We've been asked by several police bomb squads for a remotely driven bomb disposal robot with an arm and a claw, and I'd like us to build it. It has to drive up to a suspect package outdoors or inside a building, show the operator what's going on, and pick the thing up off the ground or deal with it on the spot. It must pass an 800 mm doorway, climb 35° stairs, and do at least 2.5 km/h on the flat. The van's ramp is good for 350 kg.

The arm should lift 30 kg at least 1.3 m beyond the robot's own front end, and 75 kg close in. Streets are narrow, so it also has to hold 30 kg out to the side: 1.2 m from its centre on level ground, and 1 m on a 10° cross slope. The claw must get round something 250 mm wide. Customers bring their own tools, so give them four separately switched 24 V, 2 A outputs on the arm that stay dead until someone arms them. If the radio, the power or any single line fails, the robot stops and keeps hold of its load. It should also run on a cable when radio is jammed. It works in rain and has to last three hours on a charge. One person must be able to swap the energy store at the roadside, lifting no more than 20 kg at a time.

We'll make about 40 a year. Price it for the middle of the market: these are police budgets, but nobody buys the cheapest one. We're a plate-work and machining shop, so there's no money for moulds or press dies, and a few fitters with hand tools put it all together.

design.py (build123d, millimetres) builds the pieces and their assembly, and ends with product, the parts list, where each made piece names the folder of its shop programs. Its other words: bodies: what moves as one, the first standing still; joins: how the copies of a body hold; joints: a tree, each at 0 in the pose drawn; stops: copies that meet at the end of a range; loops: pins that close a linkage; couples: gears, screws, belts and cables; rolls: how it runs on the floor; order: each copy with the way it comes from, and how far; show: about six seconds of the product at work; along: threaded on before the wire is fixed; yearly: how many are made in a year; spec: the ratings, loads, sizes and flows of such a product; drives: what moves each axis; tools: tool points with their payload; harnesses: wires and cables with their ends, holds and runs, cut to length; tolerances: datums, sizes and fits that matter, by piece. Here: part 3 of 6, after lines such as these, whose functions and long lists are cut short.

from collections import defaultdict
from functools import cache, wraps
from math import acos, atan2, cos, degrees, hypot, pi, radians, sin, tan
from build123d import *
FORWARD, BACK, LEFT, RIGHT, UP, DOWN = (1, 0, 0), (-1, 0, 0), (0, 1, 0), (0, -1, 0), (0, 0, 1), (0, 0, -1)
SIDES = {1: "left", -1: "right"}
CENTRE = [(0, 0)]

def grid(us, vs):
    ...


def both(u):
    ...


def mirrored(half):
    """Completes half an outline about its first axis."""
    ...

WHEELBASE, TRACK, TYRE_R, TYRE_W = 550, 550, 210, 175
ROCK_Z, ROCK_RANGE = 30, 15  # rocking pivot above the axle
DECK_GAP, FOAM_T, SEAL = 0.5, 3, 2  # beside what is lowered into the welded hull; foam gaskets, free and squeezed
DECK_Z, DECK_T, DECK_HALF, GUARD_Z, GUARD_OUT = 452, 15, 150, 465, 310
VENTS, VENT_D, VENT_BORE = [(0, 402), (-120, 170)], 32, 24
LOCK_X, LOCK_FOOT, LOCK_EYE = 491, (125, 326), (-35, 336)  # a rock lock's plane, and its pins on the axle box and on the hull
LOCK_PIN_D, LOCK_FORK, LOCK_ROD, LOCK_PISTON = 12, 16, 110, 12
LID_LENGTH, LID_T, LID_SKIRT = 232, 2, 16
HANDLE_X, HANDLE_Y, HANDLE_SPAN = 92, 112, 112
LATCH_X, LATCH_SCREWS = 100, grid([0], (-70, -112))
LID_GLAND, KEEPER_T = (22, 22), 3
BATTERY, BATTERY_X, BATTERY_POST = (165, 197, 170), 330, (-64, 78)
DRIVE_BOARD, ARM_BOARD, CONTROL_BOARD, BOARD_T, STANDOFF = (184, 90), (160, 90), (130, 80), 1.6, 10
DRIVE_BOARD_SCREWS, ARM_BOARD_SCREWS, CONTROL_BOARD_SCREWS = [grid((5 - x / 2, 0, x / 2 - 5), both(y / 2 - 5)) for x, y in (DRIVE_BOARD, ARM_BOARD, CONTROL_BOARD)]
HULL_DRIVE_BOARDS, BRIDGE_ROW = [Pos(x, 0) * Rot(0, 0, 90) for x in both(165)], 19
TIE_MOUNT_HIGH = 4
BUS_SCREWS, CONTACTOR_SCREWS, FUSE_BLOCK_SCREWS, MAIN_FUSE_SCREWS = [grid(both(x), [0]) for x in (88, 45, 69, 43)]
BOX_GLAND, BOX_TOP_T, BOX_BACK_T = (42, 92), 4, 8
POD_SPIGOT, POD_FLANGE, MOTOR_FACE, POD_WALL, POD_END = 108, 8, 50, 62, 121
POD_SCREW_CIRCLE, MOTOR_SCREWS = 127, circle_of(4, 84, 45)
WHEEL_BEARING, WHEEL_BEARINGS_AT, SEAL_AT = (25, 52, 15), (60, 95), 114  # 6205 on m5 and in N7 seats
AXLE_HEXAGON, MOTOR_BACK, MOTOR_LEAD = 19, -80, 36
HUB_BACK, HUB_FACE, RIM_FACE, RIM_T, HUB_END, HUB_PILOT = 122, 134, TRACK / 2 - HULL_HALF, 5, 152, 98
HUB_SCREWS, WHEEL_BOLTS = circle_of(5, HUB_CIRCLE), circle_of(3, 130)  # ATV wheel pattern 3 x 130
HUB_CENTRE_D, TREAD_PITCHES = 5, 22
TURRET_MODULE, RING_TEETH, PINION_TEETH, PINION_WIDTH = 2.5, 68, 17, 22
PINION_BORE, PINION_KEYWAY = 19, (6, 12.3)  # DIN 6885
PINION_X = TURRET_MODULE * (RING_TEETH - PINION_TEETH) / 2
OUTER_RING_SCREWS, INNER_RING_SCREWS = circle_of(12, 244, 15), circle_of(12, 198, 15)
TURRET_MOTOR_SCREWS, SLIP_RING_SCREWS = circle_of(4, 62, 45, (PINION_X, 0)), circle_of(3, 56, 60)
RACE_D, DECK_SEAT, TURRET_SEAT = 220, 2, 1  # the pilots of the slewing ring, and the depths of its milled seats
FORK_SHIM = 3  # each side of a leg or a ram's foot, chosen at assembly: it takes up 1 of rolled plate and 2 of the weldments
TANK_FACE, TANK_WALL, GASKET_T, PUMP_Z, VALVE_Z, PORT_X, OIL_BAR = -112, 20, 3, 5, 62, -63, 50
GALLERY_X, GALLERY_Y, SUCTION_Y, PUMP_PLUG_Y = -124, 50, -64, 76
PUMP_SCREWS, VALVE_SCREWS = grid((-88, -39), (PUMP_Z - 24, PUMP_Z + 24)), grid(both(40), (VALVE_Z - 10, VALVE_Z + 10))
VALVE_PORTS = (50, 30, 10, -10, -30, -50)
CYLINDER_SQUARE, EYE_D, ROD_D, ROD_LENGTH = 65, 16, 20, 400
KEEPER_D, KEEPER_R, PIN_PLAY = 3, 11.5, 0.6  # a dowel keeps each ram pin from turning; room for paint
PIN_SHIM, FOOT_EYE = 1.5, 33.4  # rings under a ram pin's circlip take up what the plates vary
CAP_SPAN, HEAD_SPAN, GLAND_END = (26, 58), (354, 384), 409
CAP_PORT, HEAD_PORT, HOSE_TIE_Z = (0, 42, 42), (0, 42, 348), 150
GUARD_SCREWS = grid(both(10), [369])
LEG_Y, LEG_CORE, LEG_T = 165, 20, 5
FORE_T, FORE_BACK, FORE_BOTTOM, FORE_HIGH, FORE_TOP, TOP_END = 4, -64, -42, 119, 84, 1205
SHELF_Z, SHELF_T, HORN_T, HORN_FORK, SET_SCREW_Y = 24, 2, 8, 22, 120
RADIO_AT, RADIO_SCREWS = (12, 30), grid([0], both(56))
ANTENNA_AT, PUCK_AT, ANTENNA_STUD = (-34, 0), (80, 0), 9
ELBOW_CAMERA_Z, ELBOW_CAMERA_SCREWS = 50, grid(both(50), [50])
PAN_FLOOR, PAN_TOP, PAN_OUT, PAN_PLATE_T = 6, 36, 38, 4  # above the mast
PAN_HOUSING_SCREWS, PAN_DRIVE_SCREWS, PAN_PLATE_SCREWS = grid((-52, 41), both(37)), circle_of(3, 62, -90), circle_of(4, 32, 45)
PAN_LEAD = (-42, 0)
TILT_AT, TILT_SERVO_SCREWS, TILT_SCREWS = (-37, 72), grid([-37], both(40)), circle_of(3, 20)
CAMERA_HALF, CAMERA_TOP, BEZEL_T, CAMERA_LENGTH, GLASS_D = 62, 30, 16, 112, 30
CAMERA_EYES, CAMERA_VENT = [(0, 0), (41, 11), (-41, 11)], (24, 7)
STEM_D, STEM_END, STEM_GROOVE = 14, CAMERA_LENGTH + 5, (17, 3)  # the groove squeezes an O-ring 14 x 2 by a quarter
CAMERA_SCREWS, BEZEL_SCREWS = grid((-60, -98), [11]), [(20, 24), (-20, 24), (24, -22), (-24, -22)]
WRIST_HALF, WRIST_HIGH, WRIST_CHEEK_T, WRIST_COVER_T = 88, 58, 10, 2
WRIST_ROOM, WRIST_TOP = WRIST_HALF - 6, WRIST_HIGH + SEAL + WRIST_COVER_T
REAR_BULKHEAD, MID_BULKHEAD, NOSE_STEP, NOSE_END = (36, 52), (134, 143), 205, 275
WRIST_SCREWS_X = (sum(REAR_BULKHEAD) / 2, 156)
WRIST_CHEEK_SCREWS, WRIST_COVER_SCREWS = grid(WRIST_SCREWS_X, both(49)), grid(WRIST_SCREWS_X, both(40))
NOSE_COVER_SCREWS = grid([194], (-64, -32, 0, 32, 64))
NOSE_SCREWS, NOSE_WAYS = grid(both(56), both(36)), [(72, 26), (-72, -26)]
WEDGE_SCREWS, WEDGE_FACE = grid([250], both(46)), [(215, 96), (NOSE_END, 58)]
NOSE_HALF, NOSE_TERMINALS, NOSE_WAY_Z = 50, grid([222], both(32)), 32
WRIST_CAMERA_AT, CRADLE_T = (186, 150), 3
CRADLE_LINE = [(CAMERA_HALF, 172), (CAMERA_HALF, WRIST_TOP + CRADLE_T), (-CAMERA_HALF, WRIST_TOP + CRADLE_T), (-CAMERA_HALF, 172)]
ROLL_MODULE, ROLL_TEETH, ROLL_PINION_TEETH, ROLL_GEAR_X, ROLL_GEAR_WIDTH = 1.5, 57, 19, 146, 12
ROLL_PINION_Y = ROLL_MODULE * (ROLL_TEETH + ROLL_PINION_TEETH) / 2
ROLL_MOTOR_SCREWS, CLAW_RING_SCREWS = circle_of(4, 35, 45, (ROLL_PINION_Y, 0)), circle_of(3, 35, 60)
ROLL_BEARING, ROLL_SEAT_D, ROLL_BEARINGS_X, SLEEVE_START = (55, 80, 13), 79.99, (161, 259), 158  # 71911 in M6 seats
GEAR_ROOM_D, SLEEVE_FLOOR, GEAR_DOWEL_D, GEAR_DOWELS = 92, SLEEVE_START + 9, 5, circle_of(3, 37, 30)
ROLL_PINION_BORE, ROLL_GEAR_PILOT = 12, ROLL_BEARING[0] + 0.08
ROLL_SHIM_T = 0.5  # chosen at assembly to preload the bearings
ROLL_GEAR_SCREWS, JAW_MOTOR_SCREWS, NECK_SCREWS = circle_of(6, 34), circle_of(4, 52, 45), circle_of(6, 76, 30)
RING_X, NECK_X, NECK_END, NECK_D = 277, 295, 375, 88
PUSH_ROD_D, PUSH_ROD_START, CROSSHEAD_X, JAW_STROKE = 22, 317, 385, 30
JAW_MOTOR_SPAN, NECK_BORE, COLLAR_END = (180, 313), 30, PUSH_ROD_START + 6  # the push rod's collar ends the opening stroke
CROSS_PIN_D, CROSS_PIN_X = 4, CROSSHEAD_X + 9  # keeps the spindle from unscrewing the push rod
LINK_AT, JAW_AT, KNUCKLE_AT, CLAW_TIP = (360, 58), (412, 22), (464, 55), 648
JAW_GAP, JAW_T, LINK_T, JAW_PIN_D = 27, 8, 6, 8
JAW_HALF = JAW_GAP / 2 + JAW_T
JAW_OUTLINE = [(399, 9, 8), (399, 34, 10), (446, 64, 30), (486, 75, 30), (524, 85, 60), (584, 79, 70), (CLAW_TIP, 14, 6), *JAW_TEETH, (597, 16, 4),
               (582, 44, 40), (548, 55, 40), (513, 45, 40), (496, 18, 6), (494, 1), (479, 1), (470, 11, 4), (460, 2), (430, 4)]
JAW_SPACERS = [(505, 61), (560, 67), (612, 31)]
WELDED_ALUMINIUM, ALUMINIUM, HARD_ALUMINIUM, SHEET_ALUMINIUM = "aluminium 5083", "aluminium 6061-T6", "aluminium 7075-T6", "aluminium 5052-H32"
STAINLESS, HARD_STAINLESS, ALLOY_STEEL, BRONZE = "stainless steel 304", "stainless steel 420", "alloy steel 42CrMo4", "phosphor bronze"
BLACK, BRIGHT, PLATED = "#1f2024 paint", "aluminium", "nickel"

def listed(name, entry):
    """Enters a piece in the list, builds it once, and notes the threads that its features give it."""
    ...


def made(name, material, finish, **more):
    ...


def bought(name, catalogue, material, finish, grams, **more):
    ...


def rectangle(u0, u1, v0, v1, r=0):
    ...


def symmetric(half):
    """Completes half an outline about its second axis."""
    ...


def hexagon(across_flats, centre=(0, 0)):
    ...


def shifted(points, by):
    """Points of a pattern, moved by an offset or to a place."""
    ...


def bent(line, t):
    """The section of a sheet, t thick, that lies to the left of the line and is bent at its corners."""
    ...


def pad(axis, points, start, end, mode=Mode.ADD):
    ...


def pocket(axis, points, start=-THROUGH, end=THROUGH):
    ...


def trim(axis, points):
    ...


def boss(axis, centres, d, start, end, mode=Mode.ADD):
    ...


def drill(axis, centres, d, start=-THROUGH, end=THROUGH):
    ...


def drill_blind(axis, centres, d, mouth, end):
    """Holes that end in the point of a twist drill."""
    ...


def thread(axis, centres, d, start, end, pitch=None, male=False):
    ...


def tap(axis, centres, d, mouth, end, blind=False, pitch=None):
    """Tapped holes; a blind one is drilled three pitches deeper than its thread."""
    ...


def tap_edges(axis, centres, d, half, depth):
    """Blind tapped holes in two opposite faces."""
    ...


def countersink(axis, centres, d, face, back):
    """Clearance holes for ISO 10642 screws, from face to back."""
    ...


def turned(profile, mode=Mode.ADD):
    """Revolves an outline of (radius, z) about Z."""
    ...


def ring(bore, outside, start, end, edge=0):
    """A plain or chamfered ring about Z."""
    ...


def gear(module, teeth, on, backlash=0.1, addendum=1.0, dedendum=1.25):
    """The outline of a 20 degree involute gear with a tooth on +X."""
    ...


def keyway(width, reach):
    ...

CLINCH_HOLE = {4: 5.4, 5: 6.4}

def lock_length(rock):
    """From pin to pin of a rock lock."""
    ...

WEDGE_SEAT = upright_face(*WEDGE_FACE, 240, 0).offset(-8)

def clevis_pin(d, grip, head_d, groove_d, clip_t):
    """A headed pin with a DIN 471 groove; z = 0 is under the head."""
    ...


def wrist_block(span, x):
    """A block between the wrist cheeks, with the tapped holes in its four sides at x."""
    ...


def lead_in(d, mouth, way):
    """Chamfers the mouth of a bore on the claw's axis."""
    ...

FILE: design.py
@made("Wrist nose", ALUMINIUM, BLACK)
def make_wrist_nose():
    back, seat = MID_BULKHEAD[1], ROLL_SEAT_D
    with BuildPart() as nose:
        wrist_block((back, NOSE_STEP), WRIST_SCREWS_X[1])
        pad("x", rectangle(-NOSE_HALF, NOSE_HALF, -WRIST_HIGH, WRIST_HIGH), NOSE_STEP, NOSE_END)
        drill("x", CENTRE, GEAR_ROOM_D, back, ROLL_BEARINGS_X[0] - 1)
        drill("x", [(ROLL_PINION_Y, 0)], 38, back, ROLL_BEARINGS_X[0] - 1)
        drill("x", [(ROLL_PINION_Y, 0)], 16, back, ROLL_BEARINGS_X[0] + 2)  # room for the motor's shaft
        drill("x", CENTRE, 73)
        drill("x", CENTRE, seat, back, ROLL_BEARINGS_X[0] + ROLL_BEARING[2])
        drill("x", CENTRE, seat, ROLL_BEARINGS_X[1], NOSE_END)
        lead_in(seat, ROLL_BEARINGS_X[0] - 1, FORWARD)
        lead_in(seat, NOSE_END, BACK)
        lead_in(GEAR_ROOM_D, back, FORWARD)
        drill("x", NOSE_WAYS, 9)
        for side, (x, y) in zip(SIDES, NOSE_TERMINALS):  # wire ways to the wedges
            drill_blind("z", [(x, y)], 8, WRIST_HIGH, NOSE_WAY_Z - 4)
            drill("y", [(x, NOSE_WAY_Z)], 7, side * NOSE_HALF, y)
        tap("z", NOSE_TERMINALS, 10, WRIST_HIGH, WRIST_HIGH - 11, blind=True, pitch=1)
        tap("x", NOSE_SCREWS, 6, back, back + 13, blind=True)
        tap_edges("y", WEDGE_SCREWS, 4, NOSE_HALF, 9)
        tap_edges("z", NOSE_COVER_SCREWS, 4, WRIST_HIGH, 10)
    return nose.part


@made("Terminal wedge", "PA12", "black plastic")
def make_terminal_wedge():
    with BuildPart() as wedge:
        pad("z", [(NOSE_STEP, NOSE_HALF), (NOSE_STEP, WEDGE_FACE[0][1]), *WEDGE_FACE, (NOSE_END, NOSE_HALF)], *both(WRIST_HIGH))
        pocket(WEDGE_SEAT, rectangle(-32, 32, -20, 20, 4), 0, 20)
        pocket("z", [(NOSE_STEP, NOSE_HALF), (NOSE_STEP, 84), (209, 84), (262, NOSE_HALF)], *both(36))  # wire room
        drill(WEDGE_SEAT, CENTRE, 10.4, 0, -5)
        drill(WEDGE_SEAT, CENTRE, 20, -5, -12)
        drill("y", WEDGE_SCREWS, 4.5)
        drill("y", WEDGE_SCREWS, 9, NOSE_HALF + 5, 100)
    return wedge.part

@made("Wrist cover", SHEET_ALUMINIUM, BLACK)
def make_wrist_cover():
    with BuildPart() as cover:
        pad("z", rectangle(REAR_BULKHEAD[0] - 2, NOSE_STEP, 0.3 - WRIST_HALF, WRIST_HALF - 0.3, 2), *both(WRIST_COVER_T / 2))
        drill("z", WRIST_COVER_SCREWS, 5.5)
        drill("z", NOSE_COVER_SCREWS, 4.5)
    return cover.part


@made("Wrist gasket", "foam", "black rubber")
def make_wrist_gasket():
    with BuildPart() as gasket:
        pad("z", rectangle(REAR_BULKHEAD[0], NOSE_STEP, *both(WRIST_HALF)), WRIST_HIGH, WRIST_HIGH + FOAM_T)
        pocket("z", rectangle(REAR_BULKHEAD[1] + 1, MID_BULKHEAD[1] - 1, *both(WRIST_ROOM - 1), 3))
        drill("z", WRIST_COVER_SCREWS + NOSE_COVER_SCREWS, 9.2)
    return gasket.part


WRIST_CAMERA_SCREWS = shifted([(x, -z) for x, z in CAMERA_SCREWS], WRIST_CAMERA_AT)


@made("Camera cradle", SHEET_ALUMINIUM, BLACK)
def make_camera_cradle():
    with BuildPart() as cradle:
        pad("x", bent(CRADLE_LINE, CRADLE_T), 34, 168)
        trim("y", [(30, 50), (172, 50), (172, 84), (146, 100), (142, WRIST_CAMERA_AT[1] + 4, 8), (72, WRIST_CAMERA_AT[1] + 4, 8), (30, 84)])
        drill("z", WRIST_COVER_SCREWS, 5.5)
        drill("y", WRIST_CAMERA_SCREWS, 5.5)
    return cradle.part


# ---------------------------------------------------------------- Claw; its round pieces have z = 0 on the wrist axis
@made("Roll sleeve", HARD_ALUMINIUM, BRIGHT)
def make_roll_sleeve():
    r, shoulder, mouth = ROLL_BEARING[0] / 2 + 0.005, ROLL_BEARINGS_X[1] + ROLL_BEARING[2], NECK_X + 2
    with BuildPart() as sleeve:
        turned([(8, SLEEVE_START), (r - 0.5, SLEEVE_START), (r, SLEEVE_START + 1), (r, shoulder), (31, shoulder), (31, RING_X), (55, RING_X), (56, RING_X + 1),
                (56, mouth - 4), (52, mouth), (NECK_D / 2 + 0.05, mouth), (NECK_D / 2 + 0.05, NECK_X), (31, NECK_X), (31, NECK_X - 10), (22, NECK_X - 10),
                (22, SLEEVE_FLOOR), (8, SLEEVE_FLOOR)])
        tap("z", ROLL_GEAR_SCREWS, 4, SLEEVE_START, SLEEVE_FLOOR)
        drill("z", GEAR_DOWELS, GEAR_DOWEL_D)
        drill("z", NECK_SCREWS, 5.5)
        drill("z", NECK_SCREWS, 9.5, RING_X, RING_X + 7)
    return sleeve.part


@made("Roll gear", ALLOY_STEEL, "blackened steel")
def make_roll_gear():  # it also clamps the bearings and drives the slip ring
    face = ROLL_GEAR_X + ROLL_GEAR_WIDTH
    with BuildPart() as wheel:
        extrude(gear(ROLL_MODULE, ROLL_TEETH, Plane.XY.offset(ROLL_GEAR_X)), ROLL_GEAR_WIDTH, dir=UP)
        boss("z", CENTRE, 62, face, ROLL_BEARINGS_X[0] - ROLL_SHIM_T)
        drill("z", CENTRE, ROLL_GEAR_PILOT, SLEEVE_START, ROLL_BEARINGS_X[0])
        drill("z", GEAR_DOWELS, GEAR_DOWEL_D + 0.05)
        pocket("z", hexagon(12))
        countersink("z", ROLL_GEAR_SCREWS, 4, ROLL_GEAR_X, SLEEVE_START)
    return wheel.part


@made("Roll shim", STAINLESS, "stainless steel")
def make_roll_shim():
    with BuildPart() as shim:
        boss("z", CENTRE, 62, -ROLL_SHIM_T, 0)
        drill("z", CENTRE, ROLL_BEARING[0] + 0.3)
    return shim.part


@made("Roll pinion", ALLOY_STEEL, "blackened steel")
def make_roll_pinion():
    with BuildPart() as pinion:
        extrude(gear(ROLL_MODULE, ROLL_PINION_TEETH, Plane.XY.offset(ROLL_GEAR_X)), ROLL_GEAR_WIDTH, dir=UP)
        drill("z", CENTRE, ROLL_PINION_BORE)
        pocket("z", keyway(4, 7.8))  # DIN 6885
    return pinion.part


@made("Claw neck", HARD_ALUMINIUM, BLACK)
def make_claw_neck():
    with BuildPart() as neck:
        boss("x", CENTRE, NECK_D, NECK_X, NECK_END)
        pad("x", rectangle(-70, 70, -JAW_HALF, JAW_HALF, 3), LINK_AT[0] - 15, NECK_END)
        fillet([e for e in neck.edges().filter_by(Axis.X) if abs(abs(e.center().Z) - JAW_HALF) < 0.01 and abs(e.center().Y) < NECK_D / 2], 7)
        drill("x", CENTRE, PUSH_ROD_D)
        drill("x", CENTRE, NECK_BORE, NECK_X, COLLAR_END + JAW_STROKE)
        lead_in(NECK_BORE, NECK_X, FORWARD)
        drill("z", grid([LINK_AT[0]], both(LINK_AT[1])), JAW_PIN_D)
        tap("x", NECK_SCREWS, 5, NECK_X, NECK_X + 11, blind=True)
        tap("x", JAW_MOTOR_SCREWS, 4, NECK_X, NECK_X + 9, blind=True)
    return neck.part


@made("Push rod", BRONZE, "bronze")
def make_push_rod():  # the nut of the jaw spindle
    r, collar, x = PUSH_ROD_D / 2 - 0.04, NECK_BORE / 2 - 0.1, CROSSHEAD_X
    with BuildPart() as rod:
        turned([(0, PUSH_ROD_START), (collar - 0.6, PUSH_ROD_START), (collar, PUSH_ROD_START + 0.6), (collar, COLLAR_END - 0.4), (collar - 0.4, COLLAR_END),
                (r, COLLAR_END), (r, x - 0.6), (r - 0.6, x), (6.8, x), (6.8, x + 3), (8, x + 3), (8, x + 15), (7, x + 16), (0, x + 16)])
        thread("z", CENTRE, 16, x + 16, x + 3, pitch=1.5, male=True)
        tap("z", CENTRE, 12, PUSH_ROD_START, PUSH_ROD_START + 50, blind=True)
        drill("y", [(0, CROSS_PIN_X)], CROSS_PIN_D)
    return rod.part


@made("Crosshead", STAINLESS, "steel")
def make_crosshead():
    x, y = JAW_AT
    with BuildPart() as head:
        pad("z", mirrored([(CROSSHEAD_X, 14, 2), (x - 10, y + 11, 8), (x + 11, y + 11, 10)]), *both(JAW_GAP / 2 - 0.3))
        drill("z", grid([x], both(y)), JAW_PIN_D)
        drill("z", [(CROSS_PIN_X, 0)], CROSS_PIN_D)
        tap("x", CENTRE, 16, CROSSHEAD_X, CROSSHEAD_X + 19, blind=True, pitch=1.5)
    return head.part


@made("Jaw plate", STAINLESS, "steel")
def make_jaw_plate():
    with BuildPart() as jaw:
        pad("z", JAW_OUTLINE, *both(JAW_T / 2))
        drill("z", [JAW_AT, KNUCKLE_AT], JAW_PIN_D)
        drill("z", JAW_SPACERS, 8.2)
    return jaw.part


@made("Jaw spacer", STAINLESS, "steel")
def make_jaw_spacer():
    with BuildPart() as spacer:
        turned(mirrored([(0, JAW_HALF), (3.5, JAW_HALF), (4, JAW_HALF - 0.5), (4, JAW_GAP / 2), (6, JAW_GAP / 2)]))
    return spacer.part


LINK_LENGTH = hypot(KNUCKLE_AT[0] - LINK_AT[0], KNUCKLE_AT[1] - LINK_AT[1])
LINK_Z = JAW_HALF + 0.2 + LINK_T / 2


@made("Claw link", STAINLESS, "steel")
def make_claw_link():
    with BuildPart() as link:
        with BuildSketch():
            with Locations((LINK_LENGTH / 2, 0)):
                SlotCenterToCenter(LINK_LENGTH, 24)
        extrude(amount=LINK_T / 2, both=True)
        drill("z", [(0, 0), (LINK_LENGTH, 0)], JAW_PIN_D)
    return link.part


@made("Crosshead pin", ALLOY_STEEL, "brass")
def make_crosshead_pin():
    return clevis_pin(JAW_PIN_D, 2 * JAW_HALF, 16, 7.6, 0.8)


@made("Link pin", ALLOY_STEEL, "brass")
def make_link_pin():
    return clevis_pin(JAW_PIN_D, 2 * LINK_Z + LINK_T, 16, 7.6, 0.8)


# ---------------------------------------------------------------- Bought: wheels and their drives
WHEEL = "ATV wheel, 16x7-8 knobbly tyre on a spun aluminium rim, 3 x 130"
WHEEL_MOTOR = "geared DC motor 24 V 350 W, 66 N m at 40 rpm and 17 A, spring brake, suppressed, hollow hexagon output"


@bought("Tyre", WHEEL, "rubber NR", "black rubber", 4300)
def make_tyre():
    w, crown = TYRE_W / 2, TYRE_R - 9
    skin = [(104, 72), (118, 72), (146, w + 2, 60), (190, w - 4, 22), (crown, 32, 120)]
    lining = [(104, 62), (121, 63), (147, w - 6, 50), (183, w - 11, 16), (crown - 8, 32, 110)]
    # Knobs: distance from the middle, height of the top, lean, length round the tyre, width, and place within a pitch
    knobs = [(0, TYRE_R - 0.4, 0, 25, 24, 0), (25, TYRE_R - 0.6, 2, 24, 20, 0.5), (48, TYRE_R - 3.5, 10, 25, 19, 0), (70, TYRE_R - 10, 24, 26, 22, 0.5),
             (83, TYRE_R - 23, 58, 20, 20, 0)]
    with BuildPart() as tyre:
        turned(mirrored(skin) + mirrored(lining)[::-1])
        for z, top, lean, length, width, phase in knobs:
            with PolarLocations(0, TREAD_PITCHES, 360 * phase / TREAD_PITCHES):
                with Locations(*[Pos(top, 0, side * z) * Rot(0, -side * lean, 0) for side in (SIDES if z else [1])]):
                    Box(13, length, width, align=(Align.MAX, Align.CENTER, Align.CENTER))
    return tyre.part


@bought("Rim", WHEEL, ALUMINIUM, "polished aluminium", 1500)
def make_rim():
    back = [(117.5, 78), (117.5, 72), (104, 72), (104, 50), (95, 44), (95, 27), (86, 21)]
    face = [(110, 78, 3), (101, 72, 4), (101, 52, 3), (92, 46, 3), (92, 29, 3), (83, 23, 3)]
    with BuildPart() as rim:
        turned(mirrored(back) + mirrored(face)[::-1])
        ring(HUB_PILOT, 168, 0, RIM_T)
        drill("z", WHEEL_BOLTS, 11)
        boss(Plane((-93, 0, 36), z_dir=(1, 0, 0.9)), CENTRE, 8, 1, 30)  # valve
    return rim.part


@bought("Wheel gearmotor", WHEEL_MOTOR, "steel", "dark grey paint", 6300)
def make_wheel_gearmotor():
    with BuildPart() as motor:
        turned([(0, -106), (24, -106), (26, -104), (26, MOTOR_BACK), (48, MOTOR_BACK), (50, MOTOR_BACK + 2), (50, MOTOR_FACE), (27.97, MOTOR_FACE),
                (27.97, MOTOR_FACE + 3), (17.05, MOTOR_FACE + 3), (17.05, 24.1), (19, 24.1), (19, 20), (0, 20)])
        tap("z", MOTOR_SCREWS, 6, MOTOR_FACE, MOTOR_FACE - 12)
    return motor.part


@bought("Wheel gearmotor output", WHEEL_MOTOR, "steel", "steel", 170)
def make_wheel_gearmotor_output():
    with BuildPart() as output:
        ring(0, 34, 20.1, MOTOR_FACE + 3)
        ring(0, 37.8, 20.1, 24)
        pocket("z", hexagon(AXLE_HEXAGON), 24, MOTOR_FACE + 3)
    return output.part


def bearing_ring(size, outer):
    bore, outside, width = size
    split = bore + 0.32 * (outside - bore)
    with BuildPart() as race:
        ring(*((split + 0.1, outside) if outer else (bore, split)), 0, width, 0.3 if outer else 0)
        if not outer:
            chamfer(race.edges().filter_by(GeomType.CIRCLE).sort_by(SortBy.RADIUS)[:2], 0.3)
    return race.part


@listed("Wheel bearing outer ring", {"bought": "BEARING 6205"})
def make_wheel_bearing_outer_ring():
    return bearing_ring(WHEEL_BEARING, True)


@listed("Wheel bearing inner ring", {"bought": "BEARING 6205"})
def make_wheel_bearing_inner_ring():
    return bearing_ring(WHEEL_BEARING, False)


@bought("Lip seal", "rotary shaft seal DIN 3760 32x52x7", "rubber NBR", "black rubber", 16)
def make_lip_seal():
    with BuildPart() as seal:
        turned([(26.1, 0), (26.1, 7), (17, 7), (15.7, 2), (17.5, 1), (18.5, 5.5), (24.5, 5.5), (24.5, 0)])
    return seal.part


@bought("Locknut", "locknut with nylon insert GUK M30x1.5", "steel", "zinc steel", 65)
def make_locknut():
    with BuildPart() as nut:
        ring(0, 44, 0, 11, 1)
        tap("z", CENTRE, 30, 0, 11, pitch=1.5)
        with PolarLocations(22, 4):
            Box(4, 5, 30, mode=Mode.SUBTRACT)
    return nut.part


# Without current it is rigid. On its lever of 84 to 100 mm it holds 1000 N m: a 3 kN blow on one wheel, or the whole robot on one side's wheels.
ROCK_LOCK = "lockable hydraulic damper 12 kN, stroke 49, cushioned ends, normally shut valve 24 V 12 W, lined spherical eyes"


@bought("Rock lock", ROCK_LOCK, "steel", BLACK, 720)
def make_rock_lock():
    with BuildPart() as barrel:
        pad("y", [(-12, -12, 11), (12, -12, 11), (12, 20), (-12, 20)], *both(LOCK_FORK / 2 - 0.3))
        ring(0, 36, 20, 108, 2)
        boss("y", [(0, LOCK_FOOT[0] - BOX_GLAND[1])], 22, -54, -10)  # valve
        drill("y", CENTRE, LOCK_PIN_D)
        drill("z", CENTRE, 28, lock_length(ROCK_RANGE) - LOCK_ROD, lock_length(-ROCK_RANGE) - LOCK_ROD + LOCK_PISTON)
        drill("z", CENTRE, 12.1, 50, 108)
    return barrel.part


@bought("Rock lock rod", ROCK_LOCK, "steel", "blackened steel", 170)
def make_rock_lock_rod():
    with BuildPart() as rod:
        boss("y", CENTRE, 24, *both(LOCK_FORK / 2 - 0.3))
        boss("z", CENTRE, 12, -LOCK_ROD, -8)
        boss("z", CENTRE, 27.9, -LOCK_ROD, LOCK_PISTON - LOCK_ROD)
        drill("y", CENTRE, LOCK_PIN_D)
    return rod.part


# ---------------------------------------------------------------- Bought: hull fittings and supply
@bought("Handle", "bridge handle 112 mm, M5 inserts", "PA6-GF30", "black plastic", 70)
def make_handle():
    half = HANDLE_SPAN / 2
    with BuildPart() as handle:
        pad("y", symmetric([(half - 10, 28, 10), (half - 10, 0), (half + 12, 0), (half + 6, 44, 20)]), *both(11))
        fillet([e for e in handle.edges() if abs(e.center().Y) > 10 and e.center().Z > 1], 4)
        tap("z", grid(both(half), [0]), 5, 0, 13)
    return handle.part


@bought("Lid bumper", "bonded polyurethane bumper 20 x 28", "rubber", "#c0281e rubber", 10)
def make_lid_bumper():
    with BuildPart() as bumper:
        turned([(0, 0), (10, 0), (10, 28, 5), (0, 28)])
    return bumper.part


@bought("Latch", "over-centre draw latch, 135 mm", STAINLESS, "stainless steel", 110)
def make_latch():
    top = LID_T + KEEPER_T
    with BuildPart() as latch:
        pad("y", rectangle(-11, 11, -122, -58, 3), 0, 2)  # base
        pad("x", [(2, -60), (15, -56), (15, -100), (9, -134), (6, -134), (6, -100), (2, -92)], *both(13))  # lever
        pocket("y", rectangle(-8, 8, -124, -62, 3), 2, 20)
        pad("x", [(7, -58), (11, -58), (11, top + 3, 4), (-12, top + 3, 2), (-12, LID_T + 0.3), (-9, LID_T + 0.3), (-9, top), (7, top)], *both(10))  # hook
        pocket("y", rectangle(-6, 6, -48, -12, 3))
        drill("y", LATCH_SCREWS, 4.5)
    return latch.part


@bought("Battery", "AGM lead-acid battery 12 V 50 Ah, 197 x 165 x 170, with folding handle", "ABS", "dark grey plastic", 15500)
def make_battery():
    x, y = BATTERY_POST
    with BuildPart() as battery:
        Box(*BATTERY, align=(Align.CENTER, Align.CENTER, Align.MIN))
        fillet(battery.edges().filter_by(Axis.X).group_by(Axis.Z)[-1], 3)
        pocket("z", rectangle(-6, 62, -60, 60, 8), BATTERY[2] - 9, BATTERY[2])
        pad("z", mirrored([(42, 50, 6), (-6, 50), (-6, 60), (54, 60, 14)]), BATTERY[2] - 8, BATTERY[2])  # handle
        pad("z", rectangle(-6, 22, -48, 48), BATTERY[2] - 9, BATTERY[2])
        boss("z", grid([x], both(y)), 16, BATTERY[2], BATTERY[2] + 4)
        boss("z", grid([x], both(y)), 6, BATTERY[2], BATTERY[2] + 14)
        thread("z", grid([x], both(y)), 6, BATTERY[2] + 4, BATTERY[2] + 14, male=True)
    return battery.part


ISOLATOR_STUD = (0, 60)


@bought("Battery isolator", "battery isolator 150 A with a hand knob, for an M6 post, with a stud M8", "PBT-GF30", "black plastic", 140)
def make_battery_isolator():
    with BuildPart() as isolator:
        pad("z", rectangle(-14, 14, 12, 70, 5), -4, 6)
        pad("z", rectangle(-8, 8, -8, 14, 4), 0, 3)
        drill("z", CENTRE, 6)
        boss("z", [(0, 27)], 26, 6, 28)
        boss("z", [ISOLATOR_STUD], 8, 6, 20)
    return isolator.part


def panel_unit(screws, half_x, half_y, height):
    """A block with two mounting ears."""
    pad("z", rectangle(-half_x, half_x, -half_y, half_y, 3), 0, height)
    x, y = max(screws)
    pad("z", rectangle(-abs(x) - 6, abs(x) + 6, -abs(y) - 6, abs(y) + 6, 3), 0, 3)
    drill("z", screws, 4.5)


STUD_Z, FUSE_TOP, BUS_TOP = 28, 18, 14
FUSE_STUDS, FUSE_TAPS, CONTACTOR_STUDS = grid(both(25), [-14]), grid((-6, 8, 22), [19]), grid([26], both(14))
BLOCK_INLET, BLOCK_WAYS, BLOCK_OUTLETS = (-48, 0), grid((-20, -4), [19]), grid((46, 22), [16])
BUS_INLET, BUS_RETURNS, BUS_TABS = (-38, 0), grid(both(70), [0]), grid((-16, -4, 8, 20, 32), [0])


def blade_ways(terminals):
    """Blade fuses, each beside its screw terminal."""
    for x, y in terminals:
        pad("z", rectangle(x - 2, x + 2, y - 19, y - 8), FUSE_TOP, FUSE_TOP + 9)
    boss("z", terminals, 4, FUSE_TOP, FUSE_TOP + 6)


@bought("Main fuse", "fuse holder 58 V, 125 A main fuse, with fused taps 5 A, 7.5 A and 10 A", "PBT-GF30", "black plastic", 170)
def make_main_fuse():
    with BuildPart() as holder:
        panel_unit(MAIN_FUSE_SCREWS, 36, 26, FUSE_TOP)
        pad("z", rectangle(-14, 14, -23, -5, 2), FUSE_TOP, FUSE_TOP + 10)
        boss("z", FUSE_STUDS, 8, FUSE_TOP, FUSE_TOP + 14)
        blade_ways(FUSE_TAPS)
    return holder.part


@bought("Contactor", "sealed DC contactor 150 A, 24 V coil with suppressor", "PBT-GF30", "black plastic", 480)
def make_contactor():
    with BuildPart() as contactor:
        panel_unit(CONTACTOR_SCREWS, 38, 26, STUD_Z)
        pad("z", rectangle(-38, 12, -24, 24, 8), STUD_Z, 56)
        boss("z", CONTACTOR_STUDS, 8, STUD_Z, STUD_Z + 14)
    return contactor.part


@bought("Fuse block", "fuse block 32 V 200 A, two bolted fuses 60 A, blade fuses 15 A and 20 A", "PBT-GF30", "black plastic", 260)
def make_fuse_block():
    with BuildPart() as block:
        panel_unit(FUSE_BLOCK_SCREWS, 62, 26, FUSE_TOP)
        boss("z", [BLOCK_INLET], 8, FUSE_TOP, FUSE_TOP + 14)
        for x, y in BLOCK_OUTLETS:
            pad("z", rectangle(x - 6, x + 6, -8, 8, 1), FUSE_TOP, FUSE_TOP + 8)
            boss("z", grid([x], both(y)), 5, FUSE_TOP, FUSE_TOP + 10)
        blade_ways(BLOCK_WAYS)
    return block.part


@bought("Negative bus", "insulated bus bar 150 A, one stud M8, two studs M5 and five tabs", "PBT-GF30", "black plastic", 190)
def make_negative_bus():
    with BuildPart() as bus:
        panel_unit(BUS_SCREWS, 81, 16, BUS_TOP)
        boss("z", [BUS_INLET], 8, BUS_TOP, BUS_TOP + 14)
        boss("z", BUS_RETURNS, 5, BUS_TOP, BUS_TOP + 10)
    return bus.part


@bought("Hull vent", "hooded vent M32x1.5 with splash filter and sealing washer, 4.5 cm2 free", "PA6", "black plastic", 24)
def make_hull_vent():  # its hood opens toward X, which is fitted downward
    with BuildPart() as vent:
        turned([(VENT_BORE / 2, -11), (VENT_D / 2, -11), (VENT_D / 2, 0), (23, 0), (23, 21, 4), (0, 21), (0, 18), (20, 18), (20, 2), (14, 2), (14, 9),
                (VENT_BORE / 2, 9)])
        pocket("z", rectangle(14.5, 25, *both(20)), 2, 18)
        thread("z", CENTRE, VENT_D, 0, -11, pitch=1.5, male=True)
    return vent.part


@bought("Stop button", "latching emergency stop button 22 mm with key release, IP67, 2 NC 24 V 10 A, with leads", "PA6", "#d0201a plastic", 60)
def make_stop_button():
    with BuildPart() as button:
        turned([(0, -20), (10, -20), (10, -10), (11, -10), (11, 0), (15, 0), (15, 14), (10, 16), (10, 28), (18, 28), (18, 38, 4), (0, 42)])
        pocket("z", rectangle(-4, 4, -1, 1), 34, 42)
        thread("z", CENTRE, 22, 0, -10, pitch=1, male=True)
    return button.part


def panel_socket():
    with BuildPart() as socket:
        turned([(0, -18), (9, -18), (9, -12), (11, -12), (11, 0), (17, 0), (17, 3), (12, 3), (12, 8), (15, 8), (15, 20), (13, 22), (0, 22)])
        thread("z", CENTRE, 22, 0, -12, pitch=1, male=True)
    return socket.part


@bought("Charge socket", "sealed circular panel socket 2 pins 20 A, with cap", ALUMINIUM, BRIGHT, 50)
def make_charge_socket():
    return panel_socket()


@bought("Tether socket", "sealed circular panel socket 6 pins, with cap", ALUMINIUM, BRIGHT, 50)
def make_tether_socket():
    return panel_socket()


def thin_nut(d, across_flats, t, pitch=1):
    with BuildPart() as nut:
        pad("z", hexagon(across_flats), 0, t)
        tap("z", CENTRE, d, 0, t, pitch=pitch)
    return nut.part


@bought("Panel nut", "panel nut M22x1", "brass", PLATED, 8)
def make_panel_nut():
    return thin_nut(22, 27, 4)


@bought("Stud nut", "panel nut M16x1", "brass", PLATED, 4)
def make_stud_nut():
    return thin_nut(16, 20, 4)


@bought("Terminal nut", "panel nut M10x1", "brass", PLATED, 2)
def make_terminal_nut():
    return thin_nut(10, 13, 3)


@bought("Small gland nut", "gland locknut M12x1.5", "brass", PLATED, 2)
def make_small_gland_nut():
    return thin_nut(12, 15, 3, 1.5)


@bought("Trunk gland nut", "gland locknut M16x1.5", "brass", PLATED, 3)
def make_trunk_gland_nut():
    return thin_nut(16, 19, 3, 1.5)


@bought("Post nut", "serrated terminal nut M6", "brass", PLATED, 2.5)
def make_post_nut():
    return thin_nut(6, 10, 5)


@bought("Vent nut", "gland locknut M32x1.5", "brass", PLATED, 11)
def make_vent_nut():
    return thin_nut(VENT_D, 36, 4, 1.5)


@bought("Stem nut", "panel nut M14x1, 22 across flats", "brass", PLATED, 9)
def make_stem_nut():
    return thin_nut(STEM_D, 22, 4)


def shim_rings(t):
    with BuildPart() as rings:
        ring(EYE_D + 0.1, 22, 0, t)
    return rings.part


@bought("Pin shim", f"shim rings DIN 988 16x22, {PIN_SHIM} in all", STAINLESS, "stainless steel", 2)
def make_pin_shim():
    return shim_rings(PIN_SHIM)


@bought("Eye shim", f"shim rings DIN 988 16x22, {FORK_SHIM} in all", STAINLESS, "stainless steel", 4)
def make_eye_shim():
    return shim_rings(FORK_SHIM)


@bought("Grease nipple", "grease nipple DIN 71412 A M6", STAINLESS, "stainless steel", 3)
def make_grease_nipple():
    with BuildPart() as nipple:
        turned([(0, -5.5), (3, -5.5), (3, 3), (2.2, 5), (3.25, 7.5), (2, 10), (0, 10)])
        pad("z", hexagon(7), 0, 3)
        thread("z", CENTRE, 6, 0, -5.5, male=True)
    return nipple.part


@bought("Catch knob", "mushroom knob 20 mm, stud M5x16", STAINLESS, "stainless steel", 28)
def make_catch_knob():
    with BuildPart() as knob:
        turned([(0, -16), (2.5, -16), (2.5, 0), (6, 0), (5, 10), (10, 11), (10, 18, 3), (0, 18)])
        thread("z", CENTRE, 5, 0, -16, male=True)
    return knob.part


@bought("Gasket spacer", "spacer washer 5.3 x 9 x 2", STAINLESS, "stainless steel", 0.7)
def make_gasket_spacer():  # the screws pull up on these, and not on the foam
    with BuildPart() as spacer:
        ring(5.3, 9, 0, SEAL)
    return spacer.part


@bought("Heat pad", "self-adhesive thermal gap pad 3 W/mK, 140 x 18 x 8", "silicone", "grey rubber", 55)
def make_heat_pad():  # leads the bridges' 20 W into the tray
    with BuildPart() as cushion:
        pad("z", rectangle(-70, 70, BRIDGE_ROW - 8, BRIDGE_ROW + 10), 0, 8)
    return cushion.part


def cable_clip(d):
    """A P-clip: the screw on Z, the cable along Y, CLIP_REACH away."""
    with BuildPart() as clip:
        pad("z", rectangle(-6, CLIP_REACH, -6, 6, 2), 0, 1)
        boss("y", [(CLIP_REACH, d / 2 + 1.5)], d + 2.6, *both(6))
        drill("y", [(CLIP_REACH, d / 2 + 1.5)], d)
        drill("z", CENTRE, 5.5)
    return clip.part


CLIP_REACH = 13


@bought("Trunk clip", "cushioned P-clip 8 mm", STAINLESS, "black rubber", 6)
def make_trunk_clip():
    return cable_clip(8)


@bought("Camera cable clip", "cushioned P-clip 4 mm", STAINLESS, "black rubber", 4)
def make_camera_cable_clip():
    return cable_clip(4)


@bought("Tie mount", "bonded cable tie mount 12 x 12", "PA6", "black plastic", 0.3)
def make_tie_mount():
    with BuildPart() as mount:
        pad("z", rectangle(-6, 6, -6, 6, 1), 0, 1.2)
        pad("z", rectangle(-4, 4, -3, 3), 0, TIE_MOUNT_HIGH)
        pocket("y", rectangle(-2, 2, 1.2, 2.8))
    return mount.part


def cable_gland(d, cable):
    with BuildPart() as gland:
        turned([(0, -8), (d / 2, -8), (d / 2, 0), (d / 2 + 1.5, 0), (d / 2 + 1.5, 16), (d / 2 - 1, 20), (0, 20)])
        pad("z", hexagon(d + 4), 0, 3.5)
        drill("z", CENTRE, cable)
        thread("z", CENTRE, d, 0, -8, pitch=1.5, male=True)
    return gland.part


@bought("Cable gland", "cable gland M12x1.5 for 5 mm cable, IP68", "brass", PLATED, 14)
def make_cable_gland():
    return cable_gland(12, 5)


@bought("Motor gland", "cable gland M12x1.5 for 6 mm cable, IP68", "brass", PLATED, 14)
def make_motor_gland():
    return cable_gland(12, 6)


@bought("Small gland", "cable gland M12x1.5 for 4 mm cable, IP68", "brass", PLATED, 14)
def make_small_gland():
    return cable_gland(12, 4)


@bought("Trunk gland", "cable gland M16x1.5 for 8 mm cable, IP68", "brass", PLATED, 22)
def make_trunk_gland():
    return cable_gland(16, 8)


@bought("Arming switch", "sealed key switch 12 mm, 24 V 1 A, key free only when off, with leads", "brass", PLATED, 18)
def make_arming_switch():
    with BuildPart() as switch:
        turned([(0, -24), (5, -24), (5, -12), (6, -12), (6, 0), (9, 0), (9, 9), (7.5, 11), (0, 11)])
        pocket("z", rectangle(-3.5, 3.5, -0.8, 0.8), 3, 11)
        thread("z", CENTRE, 12, 0, -12, pitch=1.5, male=True)
    return switch.part


@bought("Blanking plug", "blanking plug M12x1.5", "brass", PLATED, 12)
def make_blanking_plug():
    with BuildPart() as plug:
        turned([(0, -8), (6, -8), (6, 0), (9, 0), (9, 9), (7.5, 11), (0, 11)])
        pocket("z", hexagon(6), 6, 11)
        thread("z", CENTRE, 12, 0, -8, pitch=1.5, male=True)
    return plug.part


# ---------------------------------------------------------------- Bought: turret and hydraulics
SLEWING_RING = "sealed four-point slewing ring bearing 266 x 36, internal gear module 2.5, 68 teeth"
TURRET_MOTOR = "geared DC motor 24 V 120 W, 75 N m at 10 rpm, spring brake, geared absolute encoder over 4 turns, suppressed"  # one turn of the turret
TURRET_SLIP_RING = "slip ring capsule 44 mm, 4 x 20 A, 2 x 10 A, a bus pair and two 75 ohm video ways"


@bought("Slewing outer ring", SLEWING_RING, "steel", "blackened steel", 3900)
def make_slewing_outer_ring():
    with BuildPart() as race:
        ring(RACE_D + 0.1, 266, -DECK_SEAT, 30, 1)
        tap("z", OUTER_RING_SCREWS, 8, -DECK_SEAT, 20)
    return race.part


@bought("Slewing inner ring", SLEWING_RING, "steel", "blackened steel", 3400)
def make_slewing_inner_ring():
    with BuildPart() as race:
        ring(0, RACE_D, 3, 34)
        extrude(gear(TURRET_MODULE, RING_TEETH, Plane.XY, backlash=-0.2, addendum=1.25, dedendum=0.8), 40, dir=UP, mode=Mode.SUBTRACT)
        tap("z", INNER_RING_SCREWS, 8, 34, 14)
    return race.part


@bought("Turret gearmotor", TURRET_MOTOR, "steel", "dark grey paint", 3300)
def make_turret_gearmotor():
    with BuildPart() as motor:
        turned([(0, -136), (30, -136), (32, -134), (32, -70), (38, -66), (38, 0), (19.97, 0), (19.97, 6), (12.55, 6), (12.55, -20), (0, -20)])
        tap("z", shifted(TURRET_MOTOR_SCREWS, (-PINION_X, 0)), 6, 0, -13)
    return motor.part


@bought("Turret gearmotor shaft", TURRET_MOTOR, "steel", "steel", 195)
def make_turret_gearmotor_shaft():
    seat, r = DECK_T + 3, PINION_BORE / 2 - 0.01
    with BuildPart() as shaft:
        turned([(0, -19.9), (12.5, -19.9), (12.5, seat), (r, seat), (r, seat + PINION_WIDTH), (0, seat + PINION_WIDTH)])
        pad("z", keyway(5.96, 12), seat + 1, seat + PINION_WIDTH - 1)
        tap("z", CENTRE, 5, seat + PINION_WIDTH, seat + 8)
    return shaft.part


@bought("Pinion washer", "large washer 5.3 x 25 x 1.5", "steel", "zinc steel", 5.5)
def make_pinion_washer():
    with BuildPart() as washer:
        ring(5.3, 25, 0, 1.5)
    return washer.part


@bought("Turret slip ring", TURRET_SLIP_RING, ALUMINIUM, BRIGHT, 260)
def make_turret_slip_ring():
    with BuildPart() as stator:
        turned([(0, -56), (22, -56), (22, 0), (33, 0), (33, 2), (22, 2), (22, 26), (12.05, 26), (12.05, -30), (15, -30), (15, -40), (0, -40)])
        drill("z", SLIP_RING_SCREWS, 4.5)
    return stator.part


@bought("Turret slip ring rotor", TURRET_SLIP_RING, "PBT-GF30", "black plastic", 110)
def make_turret_slip_ring_rotor():
    with BuildPart() as rotor:
        ring(0, 24, -39.9, 28)
        ring(0, 29.8, -39.9, -30.1)
        pad("z", rectangle(-17, 17, -17, 17, 6), 28, 47)
    return rotor.part


@bought("Pump unit", f"side-ported gear pump 1.2 cm3 with port O-rings and {OIL_BAR} bar relief valve, on a 24 V 400 W brushless motor with CAN driver",
        "steel", "dark grey paint", 3100)
def make_pump_unit():  # it lies across the case
    with BuildPart() as pump:
        pad("x", rectangle(-94, -33, PUMP_Z - 31, PUMP_Z + 31, 4), TANK_FACE, TANK_FACE + 60)
        boss("y", [(TANK_FACE + 32, PUMP_Z)], 60, -33, 104)
        boss("x", [(PUMP_PLUG_Y, PUMP_Z)], 26, TANK_FACE + 40, TANK_FACE + 65)
        boss("x", [(SUCTION_Y, PUMP_Z)], 24.8, TANK_FACE - 56, TANK_FACE)  # suction strainer
        drill("x", PUMP_SCREWS, 5.5)
    return pump.part


@bought("Valve bank", "two 4/3 proportional valves 24 V with port O-rings, return filter, CAN driver and inputs for three cylinders",
        "steel", "zinc steel", 1600)
def make_valve_bank():
    with BuildPart() as bank:
        pad("x", rectangle(-60, 60, VALVE_Z - 16, VALVE_Z + 16), TANK_FACE, TANK_FACE + 35)
        boss("y", [(TANK_FACE + 18, VALVE_Z)], 29, *both(102))  # solenoids
        boss("x", [(-84, VALVE_Z)], 16, TANK_FACE + 20, TANK_FACE + 38)  # socket
        boss("x", grid(VALVE_PORTS, [VALVE_Z]), 11, TANK_FACE + 35, PORT_X)
        drill("x", VALVE_SCREWS, 5.5)
    return bank.part


@bought("Gallery plug", "taper pressure plug DIN 906 M8x1", "steel", "zinc steel", 2.5)
def make_gallery_plug():
    with BuildPart() as plug:
        ring(0, 8, -8, 0, 0.6)
        pocket("z", hexagon(4), -4, 0)
        thread("z", CENTRE, 8, 0, -8, pitch=1, male=True)
    return plug.part


@bought("Filler breather", "filler breather M16x1 with sealing washer", ALUMINIUM, BRIGHT, 70)
def make_filler_breather():
    with BuildPart() as filler:
        turned([(0, -8), (8, -8), (8, 0), (20, 0), (20, 26), (16, 28), (16, 32), (22, 33), (22, 50, 6), (0, 52)])
        thread("z", CENTRE, 16, 0, -8, pitch=1, male=True)
    return filler.part


CYLINDER = ("hydraulic cylinder, bore 50, rod 20, stroke 310, 70 bar, PTFE-lined eye bushes, 65 bar counterbalance valves in both ports, "
            "position and pressure transducers")

@bought("Cylinder barrel", CYLINDER, ALUMINIUM, BRIGHT, 3100)
def make_cylinder_barrel():
    half = CYLINDER_SQUARE / 2
    ties = grid(both(23.25), both(23.25))
    with BuildPart() as barrel:
        pad("y", [(-14, -14, 13), (14, -14, 13), (18, CAP_SPAN[0]), (-18, CAP_SPAN[0])], *both(FOOT_EYE / 2))
        drill("y", CENTRE, EYE_D)
        for span in (CAP_SPAN, HEAD_SPAN):
            pad("z", rectangle(-half, half, -half, half, 7), *span)
        pad("z", mirrored(symmetric([(28, 10, 5), (32, 16, 5), (32, 32, 9), (16, 32, 5), (10, 28, 5)])), CAP_SPAN[1], HEAD_SPAN[0])
        for face, way in ((CAP_SPAN[0], -1), (HEAD_SPAN[1], 1)):  # tie screws
            boss("z", ties, 10, face, face + 3 * way)
            for at in ties:
                pocket("z", hexagon(5, at), face, face + 3 * way)
        for low, high in (CAP_SPAN, HEAD_SPAN):
            pocket("y", rectangle(-14, 14, low + 7, high - 7, 2), -half, 3 - half)
        ring(0, 38, HEAD_SPAN[1] - 2, GLAND_END, 2)
        boss("y", [(0, CAP_PORT[2])], 12, half, CAP_PORT[1] + 6)  # banjo
        pad("y", rectangle(-6, 6, 362, 376, 2), half, HEAD_PORT[1] + 6)
        boss("z", [HEAD_PORT[:2]], 10, HEAD_PORT[2], 363)
        for z in (CAP_PORT[2], sum(HEAD_SPAN) / 2):  # the valves hold the load if a hose is cut, and relieve a blow
            pad("y", hexagon(20, (0, z)), half, half + 4)
        drill("z", CENTRE, 50, 38, 362)
        drill("z", CENTRE, ROD_D + 0.1, 360, GLAND_END)
        tap("x", GUARD_SCREWS, 4, -half, 8 - half)
    return barrel.part


def rod_with_eye(length, fork):
    """A rod along -Z with its eye at the origin, to go between plates that stand so far apart."""
    boss("z", CENTRE, ROD_D, -length, -10)
    boss("y", CENTRE, 28, *both(fork / 2))
    for side in SIDES:
        pocket("z", rectangle(-20, 20, side * (fork / 2 - 0.3), side * 20), -72, 20)
    drill("y", CENTRE, EYE_D)


def piston_rod(fork):
    with BuildPart() as rod:
        rod_with_eye(ROD_LENGTH, fork)
        boss("z", CENTRE, 49.9, -ROD_LENGTH, 14 - ROD_LENGTH)
    return rod.part


@bought("Cylinder rod", CYLINDER, "steel", "chrome", 1200)
def make_cylinder_rod():  # its flats stay 30 outside the gland
    return piston_rod(LEG_CORE)


@bought("Elbow cylinder rod", CYLINDER, "steel", "chrome", 1200)
def make_elbow_cylinder_rod():  # round up to its eye, as it goes right in
    return piston_rod(HORN_FORK)


# ---------------------------------------------------------------- Bought: wrist and claw drives
WRIST_ACTUATOR = "in-line linear actuator 24 V 120 W, 6 kN at 10 mm/s, stroke 135, PTFE-lined eye bushes, with brake and potentiometer, suppressed"
ROLL_MOTOR = "geared DC motor 24 V 50 W, 14 N m at 22 rpm, with brake and geared absolute encoder over 3 turns, suppressed"  # one turn of the claw
JAW_MOTOR = "geared DC motor 24 V 120 W, 8 N m at 120 rpm, thrust bearing, M12 spindle, absolute encoder over 20 turns, suppressed"
CLAW_SLIP_RING = "slip ring capsule 22 mm, 2 x 10 A and 4 signal ways"
ROLL_BALL_BEARING = "sealed angular-contact ball bearing 71911, 55 x 80 x 13"


@bought("Wrist actuator", WRIST_ACTUATOR, ALUMINIUM, BRIGHT, 2500)
def make_wrist_actuator():
    with BuildPart() as case:
        boss("y", CENTRE, 36, *both(30))
        turned([(0, 12), (22, 12), (28, 22), (28, 170), (20, 178), (20, 308), (18, 310), (10.05, 310), (10.05, 100), (0, 100)])
        drill("y", CENTRE, 20)
    return case.part


@bought("Wrist actuator rod", WRIST_ACTUATOR, "steel", "chrome", 450)
def make_wrist_actuator_rod():
    with BuildPart() as rod:
        rod_with_eye(254, HORN_FORK)
    return rod.part


@bought("Roll gearmotor", ROLL_MOTOR, "steel", "dark grey paint", 680)
def make_roll_gearmotor():
    face = MID_BULKHEAD[0]
    with BuildPart() as motor:
        turned([(0, face - 87), (18, face - 87), (18, face - 47), (21, face - 45), (21, face), (10.97, face), (10.97, face + 3), (7.55, face + 3),
                (7.55, face - 12), (0, face - 12)])
        tap("z", shifted(ROLL_MOTOR_SCREWS, (-ROLL_PINION_Y, 0)), 4, face, face - 12)
    return motor.part


@bought("Roll gearmotor shaft", ROLL_MOTOR, "steel", "steel", 60)
def make_roll_gearmotor_shaft():
    end = ROLL_GEAR_X + ROLL_GEAR_WIDTH
    with BuildPart() as shaft:
        turned([(0, MID_BULKHEAD[0] - 11.9), (7.5, MID_BULKHEAD[0] - 11.9), (7.5, ROLL_GEAR_X), (5.99, ROLL_GEAR_X), (5.99, end), (5.75, end),
                (5.75, end + 1.1),
                (5.99, end + 1.1), (5.99, end + 3), (0, end + 3)])
        pad("z", keyway(3.96, 7.5), ROLL_GEAR_X + 1, end - 1)
    return shaft.part


@bought("Roll bearing outer ring", ROLL_BALL_BEARING, "steel", "steel", 110)
def make_roll_bearing_outer_ring():
    return bearing_ring(ROLL_BEARING, True)


@bought("Roll bearing inner ring", ROLL_BALL_BEARING, "steel", "steel", 70)
def make_roll_bearing_inner_ring():
    return bearing_ring(ROLL_BEARING, False)


@bought("Jaw gearmotor", JAW_MOTOR, "steel", "dark grey paint", 980)
def make_jaw_gearmotor():  # its thrust bearing reaches into the neck
    (back, nose), pilot = JAW_MOTOR_SPAN, NECK_BORE / 2 - 0.03
    with BuildPart() as motor:
        turned([(0, back), (21, back), (21, NECK_X - 5), (30, NECK_X - 5), (30, NECK_X), (pilot, NECK_X), (pilot, nose), (6.05, nose), (6.05, nose - 18),
                (0, nose - 18)])
        drill("z", JAW_MOTOR_SCREWS, 4.5)
    return motor.part


@bought("Jaw spindle", JAW_MOTOR, "steel", "steel", 70)
def make_jaw_spindle():
    nose = JAW_MOTOR_SPAN[1]
    with BuildPart() as spindle:
        ring(0, 12, nose - 17.9, nose + 51, 1)
        thread("z", CENTRE, 12, nose + 1, nose + 51, male=True)
    return spindle.part


@bought("Claw slip ring", CLAW_SLIP_RING, "PBT-GF30", "black plastic", 30)
def make_claw_slip_ring():
    face = MID_BULKHEAD[0]
    with BuildPart() as stator:
        turned([(0, face - 30), (11, face - 30), (11, face - 2), (22, face - 2), (22, face), (7.05, face), (7.05, face - 16), (9, face - 16), (9, face - 22),
                (0, face - 22)])
        drill("z", CLAW_RING_SCREWS, 4.5)
    return stator.part


@bought("Claw slip ring rotor", CLAW_SLIP_RING, "PBT-GF30", "black plastic", 12)
def make_claw_slip_ring_rotor():
    with BuildPart() as rotor:
        ring(0, 14, MID_BULKHEAD[0] - 21.9, ROLL_GEAR_X - 2)
        ring(0, 17.8, MID_BULKHEAD[0] - 21.9, MID_BULKHEAD[0] - 16.1)
        pad("z", hexagon(11.8), ROLL_GEAR_X - 2, ROLL_GEAR_X + 8)
    return rotor.part


# ---------------------------------------------------------------- Bought: cameras, radio and terminals
PAN_DRIVE = "flat servo actuator 24 V, 3 N m, with self-locking worm, encoder, slip clutch, slip ring and CAN driver"
TILT_SERVO = "sealed servo actuator 24 V, 10 N m, through shaft, with self-locking worm, encoder, slip clutch and CAN driver"


@bought("Pan drive", PAN_DRIVE, ALUMINIUM, "dark grey paint", 330)
def make_pan_drive():
    with BuildPart() as drive:
        boss("z", CENTRE, 72, PAN_FLOOR, PAN_TOP - 4)
        pad("z", rectangle(-50, -30, -10, 10, 3), PAN_FLOOR, PAN_FLOOR + 16)
        boss("z", [PAN_LEAD], 11, -4, PAN_FLOOR)
        drill("z", CENTRE, 44.1, PAN_TOP - 14, PAN_TOP)
        tap("z", PAN_DRIVE_SCREWS, 4, PAN_FLOOR, PAN_FLOOR + 9)
    return drive.part


@bought("Pan drive output", PAN_DRIVE, ALUMINIUM, BRIGHT, 70)
def make_pan_drive_output():
    with BuildPart() as output:
        boss("z", CENTRE, 44, PAN_TOP - 13.9, PAN_OUT)
        boss("z", CENTRE, 18.6, PAN_OUT, PAN_OUT + PAN_PLATE_T)
        tap("z", PAN_PLATE_SCREWS, 4, PAN_OUT, PAN_OUT - 10)
    return output.part


@bought("Tilt servo", TILT_SERVO, ALUMINIUM, BRIGHT, 300)
def make_tilt_servo():
    with BuildPart() as servo:
        pad("y", [(-20, PAN_OUT + PAN_PLATE_T - TILT_AT[1]), (20, PAN_OUT + PAN_PLATE_T - TILT_AT[1]), (20, 20, 12), (-20, 20, 12)], *both(CAMERA_HALF - 8))
        drill("y", CENTRE, 12.1)
        tap("z", grid([0], both(40)), 4, PAN_OUT + PAN_PLATE_T - TILT_AT[1], -19)
    return servo.part


@bought("Tilt servo shaft", TILT_SERVO, "steel", "steel", 90)
def make_tilt_servo_shaft():
    with BuildPart() as shaft:
        boss("y", CENTRE, 12, *both(CAMERA_HALF))
        for side in SIDES:
            boss("y", CENTRE, 30, side * (CAMERA_HALF - 7.9), side * CAMERA_HALF)
            tap("y", TILT_SCREWS, 4, side * CAMERA_HALF, side * (CAMERA_HALF - 7))
    return shaft.part


@bought("Camera block", "colour camera block with two LED lamps, 24 V 8 W, potted M8 socket in a stem M14x1", "ABS", "black plastic", 160)
def make_camera_block():
    with BuildPart() as block:
        boss("x", CAMERA_EYES[:1], GLASS_D, -76, -6)
        boss("x", CAMERA_EYES[1:], GLASS_D, -41, -6)
        pad("x", rectangle(-41, 41, 1, 13), -41, -BEZEL_T - 2)
        boss("x", CENTRE, STEM_D, -STEM_END, -76)
        thread("x", CENTRE, STEM_D, -CAMERA_LENGTH, -STEM_END, pitch=1, male=True)
        drill("x", CAMERA_EYES, 22, -10, -6)
    return block.part


@bought("Camera vent", "membrane vent M10x1 with O-ring, IP68", STAINLESS, "stainless steel", 8)
def make_camera_vent():
    with BuildPart() as vent:
        turned([(0, -7), (5, -7), (5, 0), (6, 0), (6, 8, 2), (0, 8)])
        pad("z", hexagon(13), 0, 4)
        thread("z", CENTRE, 10, 0, -7, pitch=1, male=True)
    return vent.part


def glass_disc():
    with BuildPart() as glass:
        ring(0, GLASS_D, 0, 3, 0.3)
    return glass.part


@bought("Camera window", "glass disc 30 x 3", "glass", "clear", 5)
def make_camera_window():
    return glass_disc()


@bought("Lamp glass", "frosted glass disc 30 x 3", "glass", "#d8d2bc plastic", 5)
def make_lamp_glass():
    return glass_disc()


@bought("Elbow camera", "flat rear-view camera with lamp, 24 V 5 W, IP67", ALUMINIUM, BLACK, 260)
def make_elbow_camera():
    face, z = FORE_BACK + 2, ELBOW_CAMERA_Z
    with BuildPart() as camera:
        pad("x", rectangle(-58, 58, z - 14, z + 14, 4), face - 3, face)
        pad("x", rectangle(-38, 38, z - 14, z + 14, 8), face - 70, face)
        drill("x", grid((-22, 0, 22), [z]), 16, face - 70, face - 67)
        drill("x", ELBOW_CAMERA_SCREWS, 5.5)
    return camera.part


@bought("Radio", "video and telemetry radio 24 V 12 W, two SMA sockets", ALUMINIUM, BRIGHT, 320)
def make_radio():
    with BuildPart() as radio:
        panel_unit(RADIO_SCREWS, 26, 48, 18)
    return radio.part


def antenna_stud():
    boss("z", CENTRE, 16, -ANTENNA_STUD, 0)
    thread("z", CENTRE, 16, 0, -ANTENNA_STUD, pitch=1, male=True)


@bought("Whip antenna", "whip antenna 390 mm, stud M16x1, with base seal and coax lead", "PA6", "black plastic", 150)
def make_whip_antenna():
    with BuildPart() as whip:
        turned([(0, 0), (17, 0), (17, 16), (9, 34), (7, 70), (5.5, 74), (5.5, 390, 3), (0, 390)])
        antenna_stud()
    return whip.part


@bought("Puck antenna", "low-profile antenna 88 mm, stud M16x1, with base seal and coax lead", "ASA", "black plastic", 180)
def make_puck_antenna():
    with BuildPart() as puck:
        turned([(0, 0), (50, 0), (50, 6), (45, 9), (43, 44, 14), (0, 47)])
        antenna_stud()
    return puck.part


@bought("Accessory terminal", "twin spring terminal 24 V 3 A, potted bush M10x1 with sealing washer", "PA6", "#7a1d18 plastic", 20)
def make_accessory_terminal():
    with BuildPart() as terminal:
        pad("z", rectangle(-18, 18, -10, 10, 5), 0, 3)
        boss("z", grid(both(9), [0]), 12, 3, 13)
        boss("z", CENTRE, 10, -10, 0)
        thread("z", CENTRE, 10, 0, -10, pitch=1, male=True)
    return terminal.part


# ---------------------------------------------------------------- Circuit boards
def bare_board(size, screws):
    with BuildPart() as board:
        pad("z", rectangle(-size[0] / 2, size[0] / 2, -size[1] / 2, size[1] / 2), 0, BOARD_T)
        drill("z", screws, 3.2)
    return board.part


@made("Drive board", "FR4", "green")
def make_drive_board():
    return bare_board(DRIVE_BOARD, DRIVE_BOARD_SCREWS)


@made("Arm drive board", "FR4", "green")
def make_arm_drive_board():
    return bare_board(ARM_BOARD, ARM_BOARD_SCREWS)


@made("Control board", "FR4", "green")
def make_control_board():
    return bare_board(CONTROL_BOARD, CONTROL_BOARD_SCREWS)


# ---------------------------------------------------------------- Fasteners
@listed("Standoff", {"bought": f"STANDOFF M3x{STANDOFF}"})
def make_standoff():
    with BuildPart() as standoff:
        ring(3, 4.2, 0, STANDOFF)
    return standoff.part


def clinch_nut(d, body):
    with BuildPart() as nut:
        ring(d, body, 0, 2)
        ring(d, CLINCH_HOLE[d], -0.9, 0)
    return nut.part


@listed("Clinch nut M4", {"bought": "CLINCH M4"})
def make_clinch_nut_m4():
    return clinch_nut(4, 7.9)


@listed("Clinch nut M5", {"bought": "CLINCH M5"})
def make_clinch_nut_m5():
    return clinch_nut(5, 8.7)


def dowel(d, length):
    with BuildPart() as pin:
        ring(0, d, 0, length, d / 10)
    return pin.part


@listed("Cross pin", {"bought": f"ISO2338 {CROSS_PIN_D}x26"})
def make_cross_pin():
    return dowel(CROSS_PIN_D, 26)


@listed("Keeper dowel", {"bought": f"ISO2338 {KEEPER_D}x8", "finish": "stainless steel"})
def make_keeper_dowel():
    return dowel(KEEPER_D, 8)


@listed("Gear dowel", {"bought": f"ISO2338 {GEAR_DOWEL_D}x16"})
def make_gear_dowel():
    return dowel(GEAR_DOWEL_D, 16)
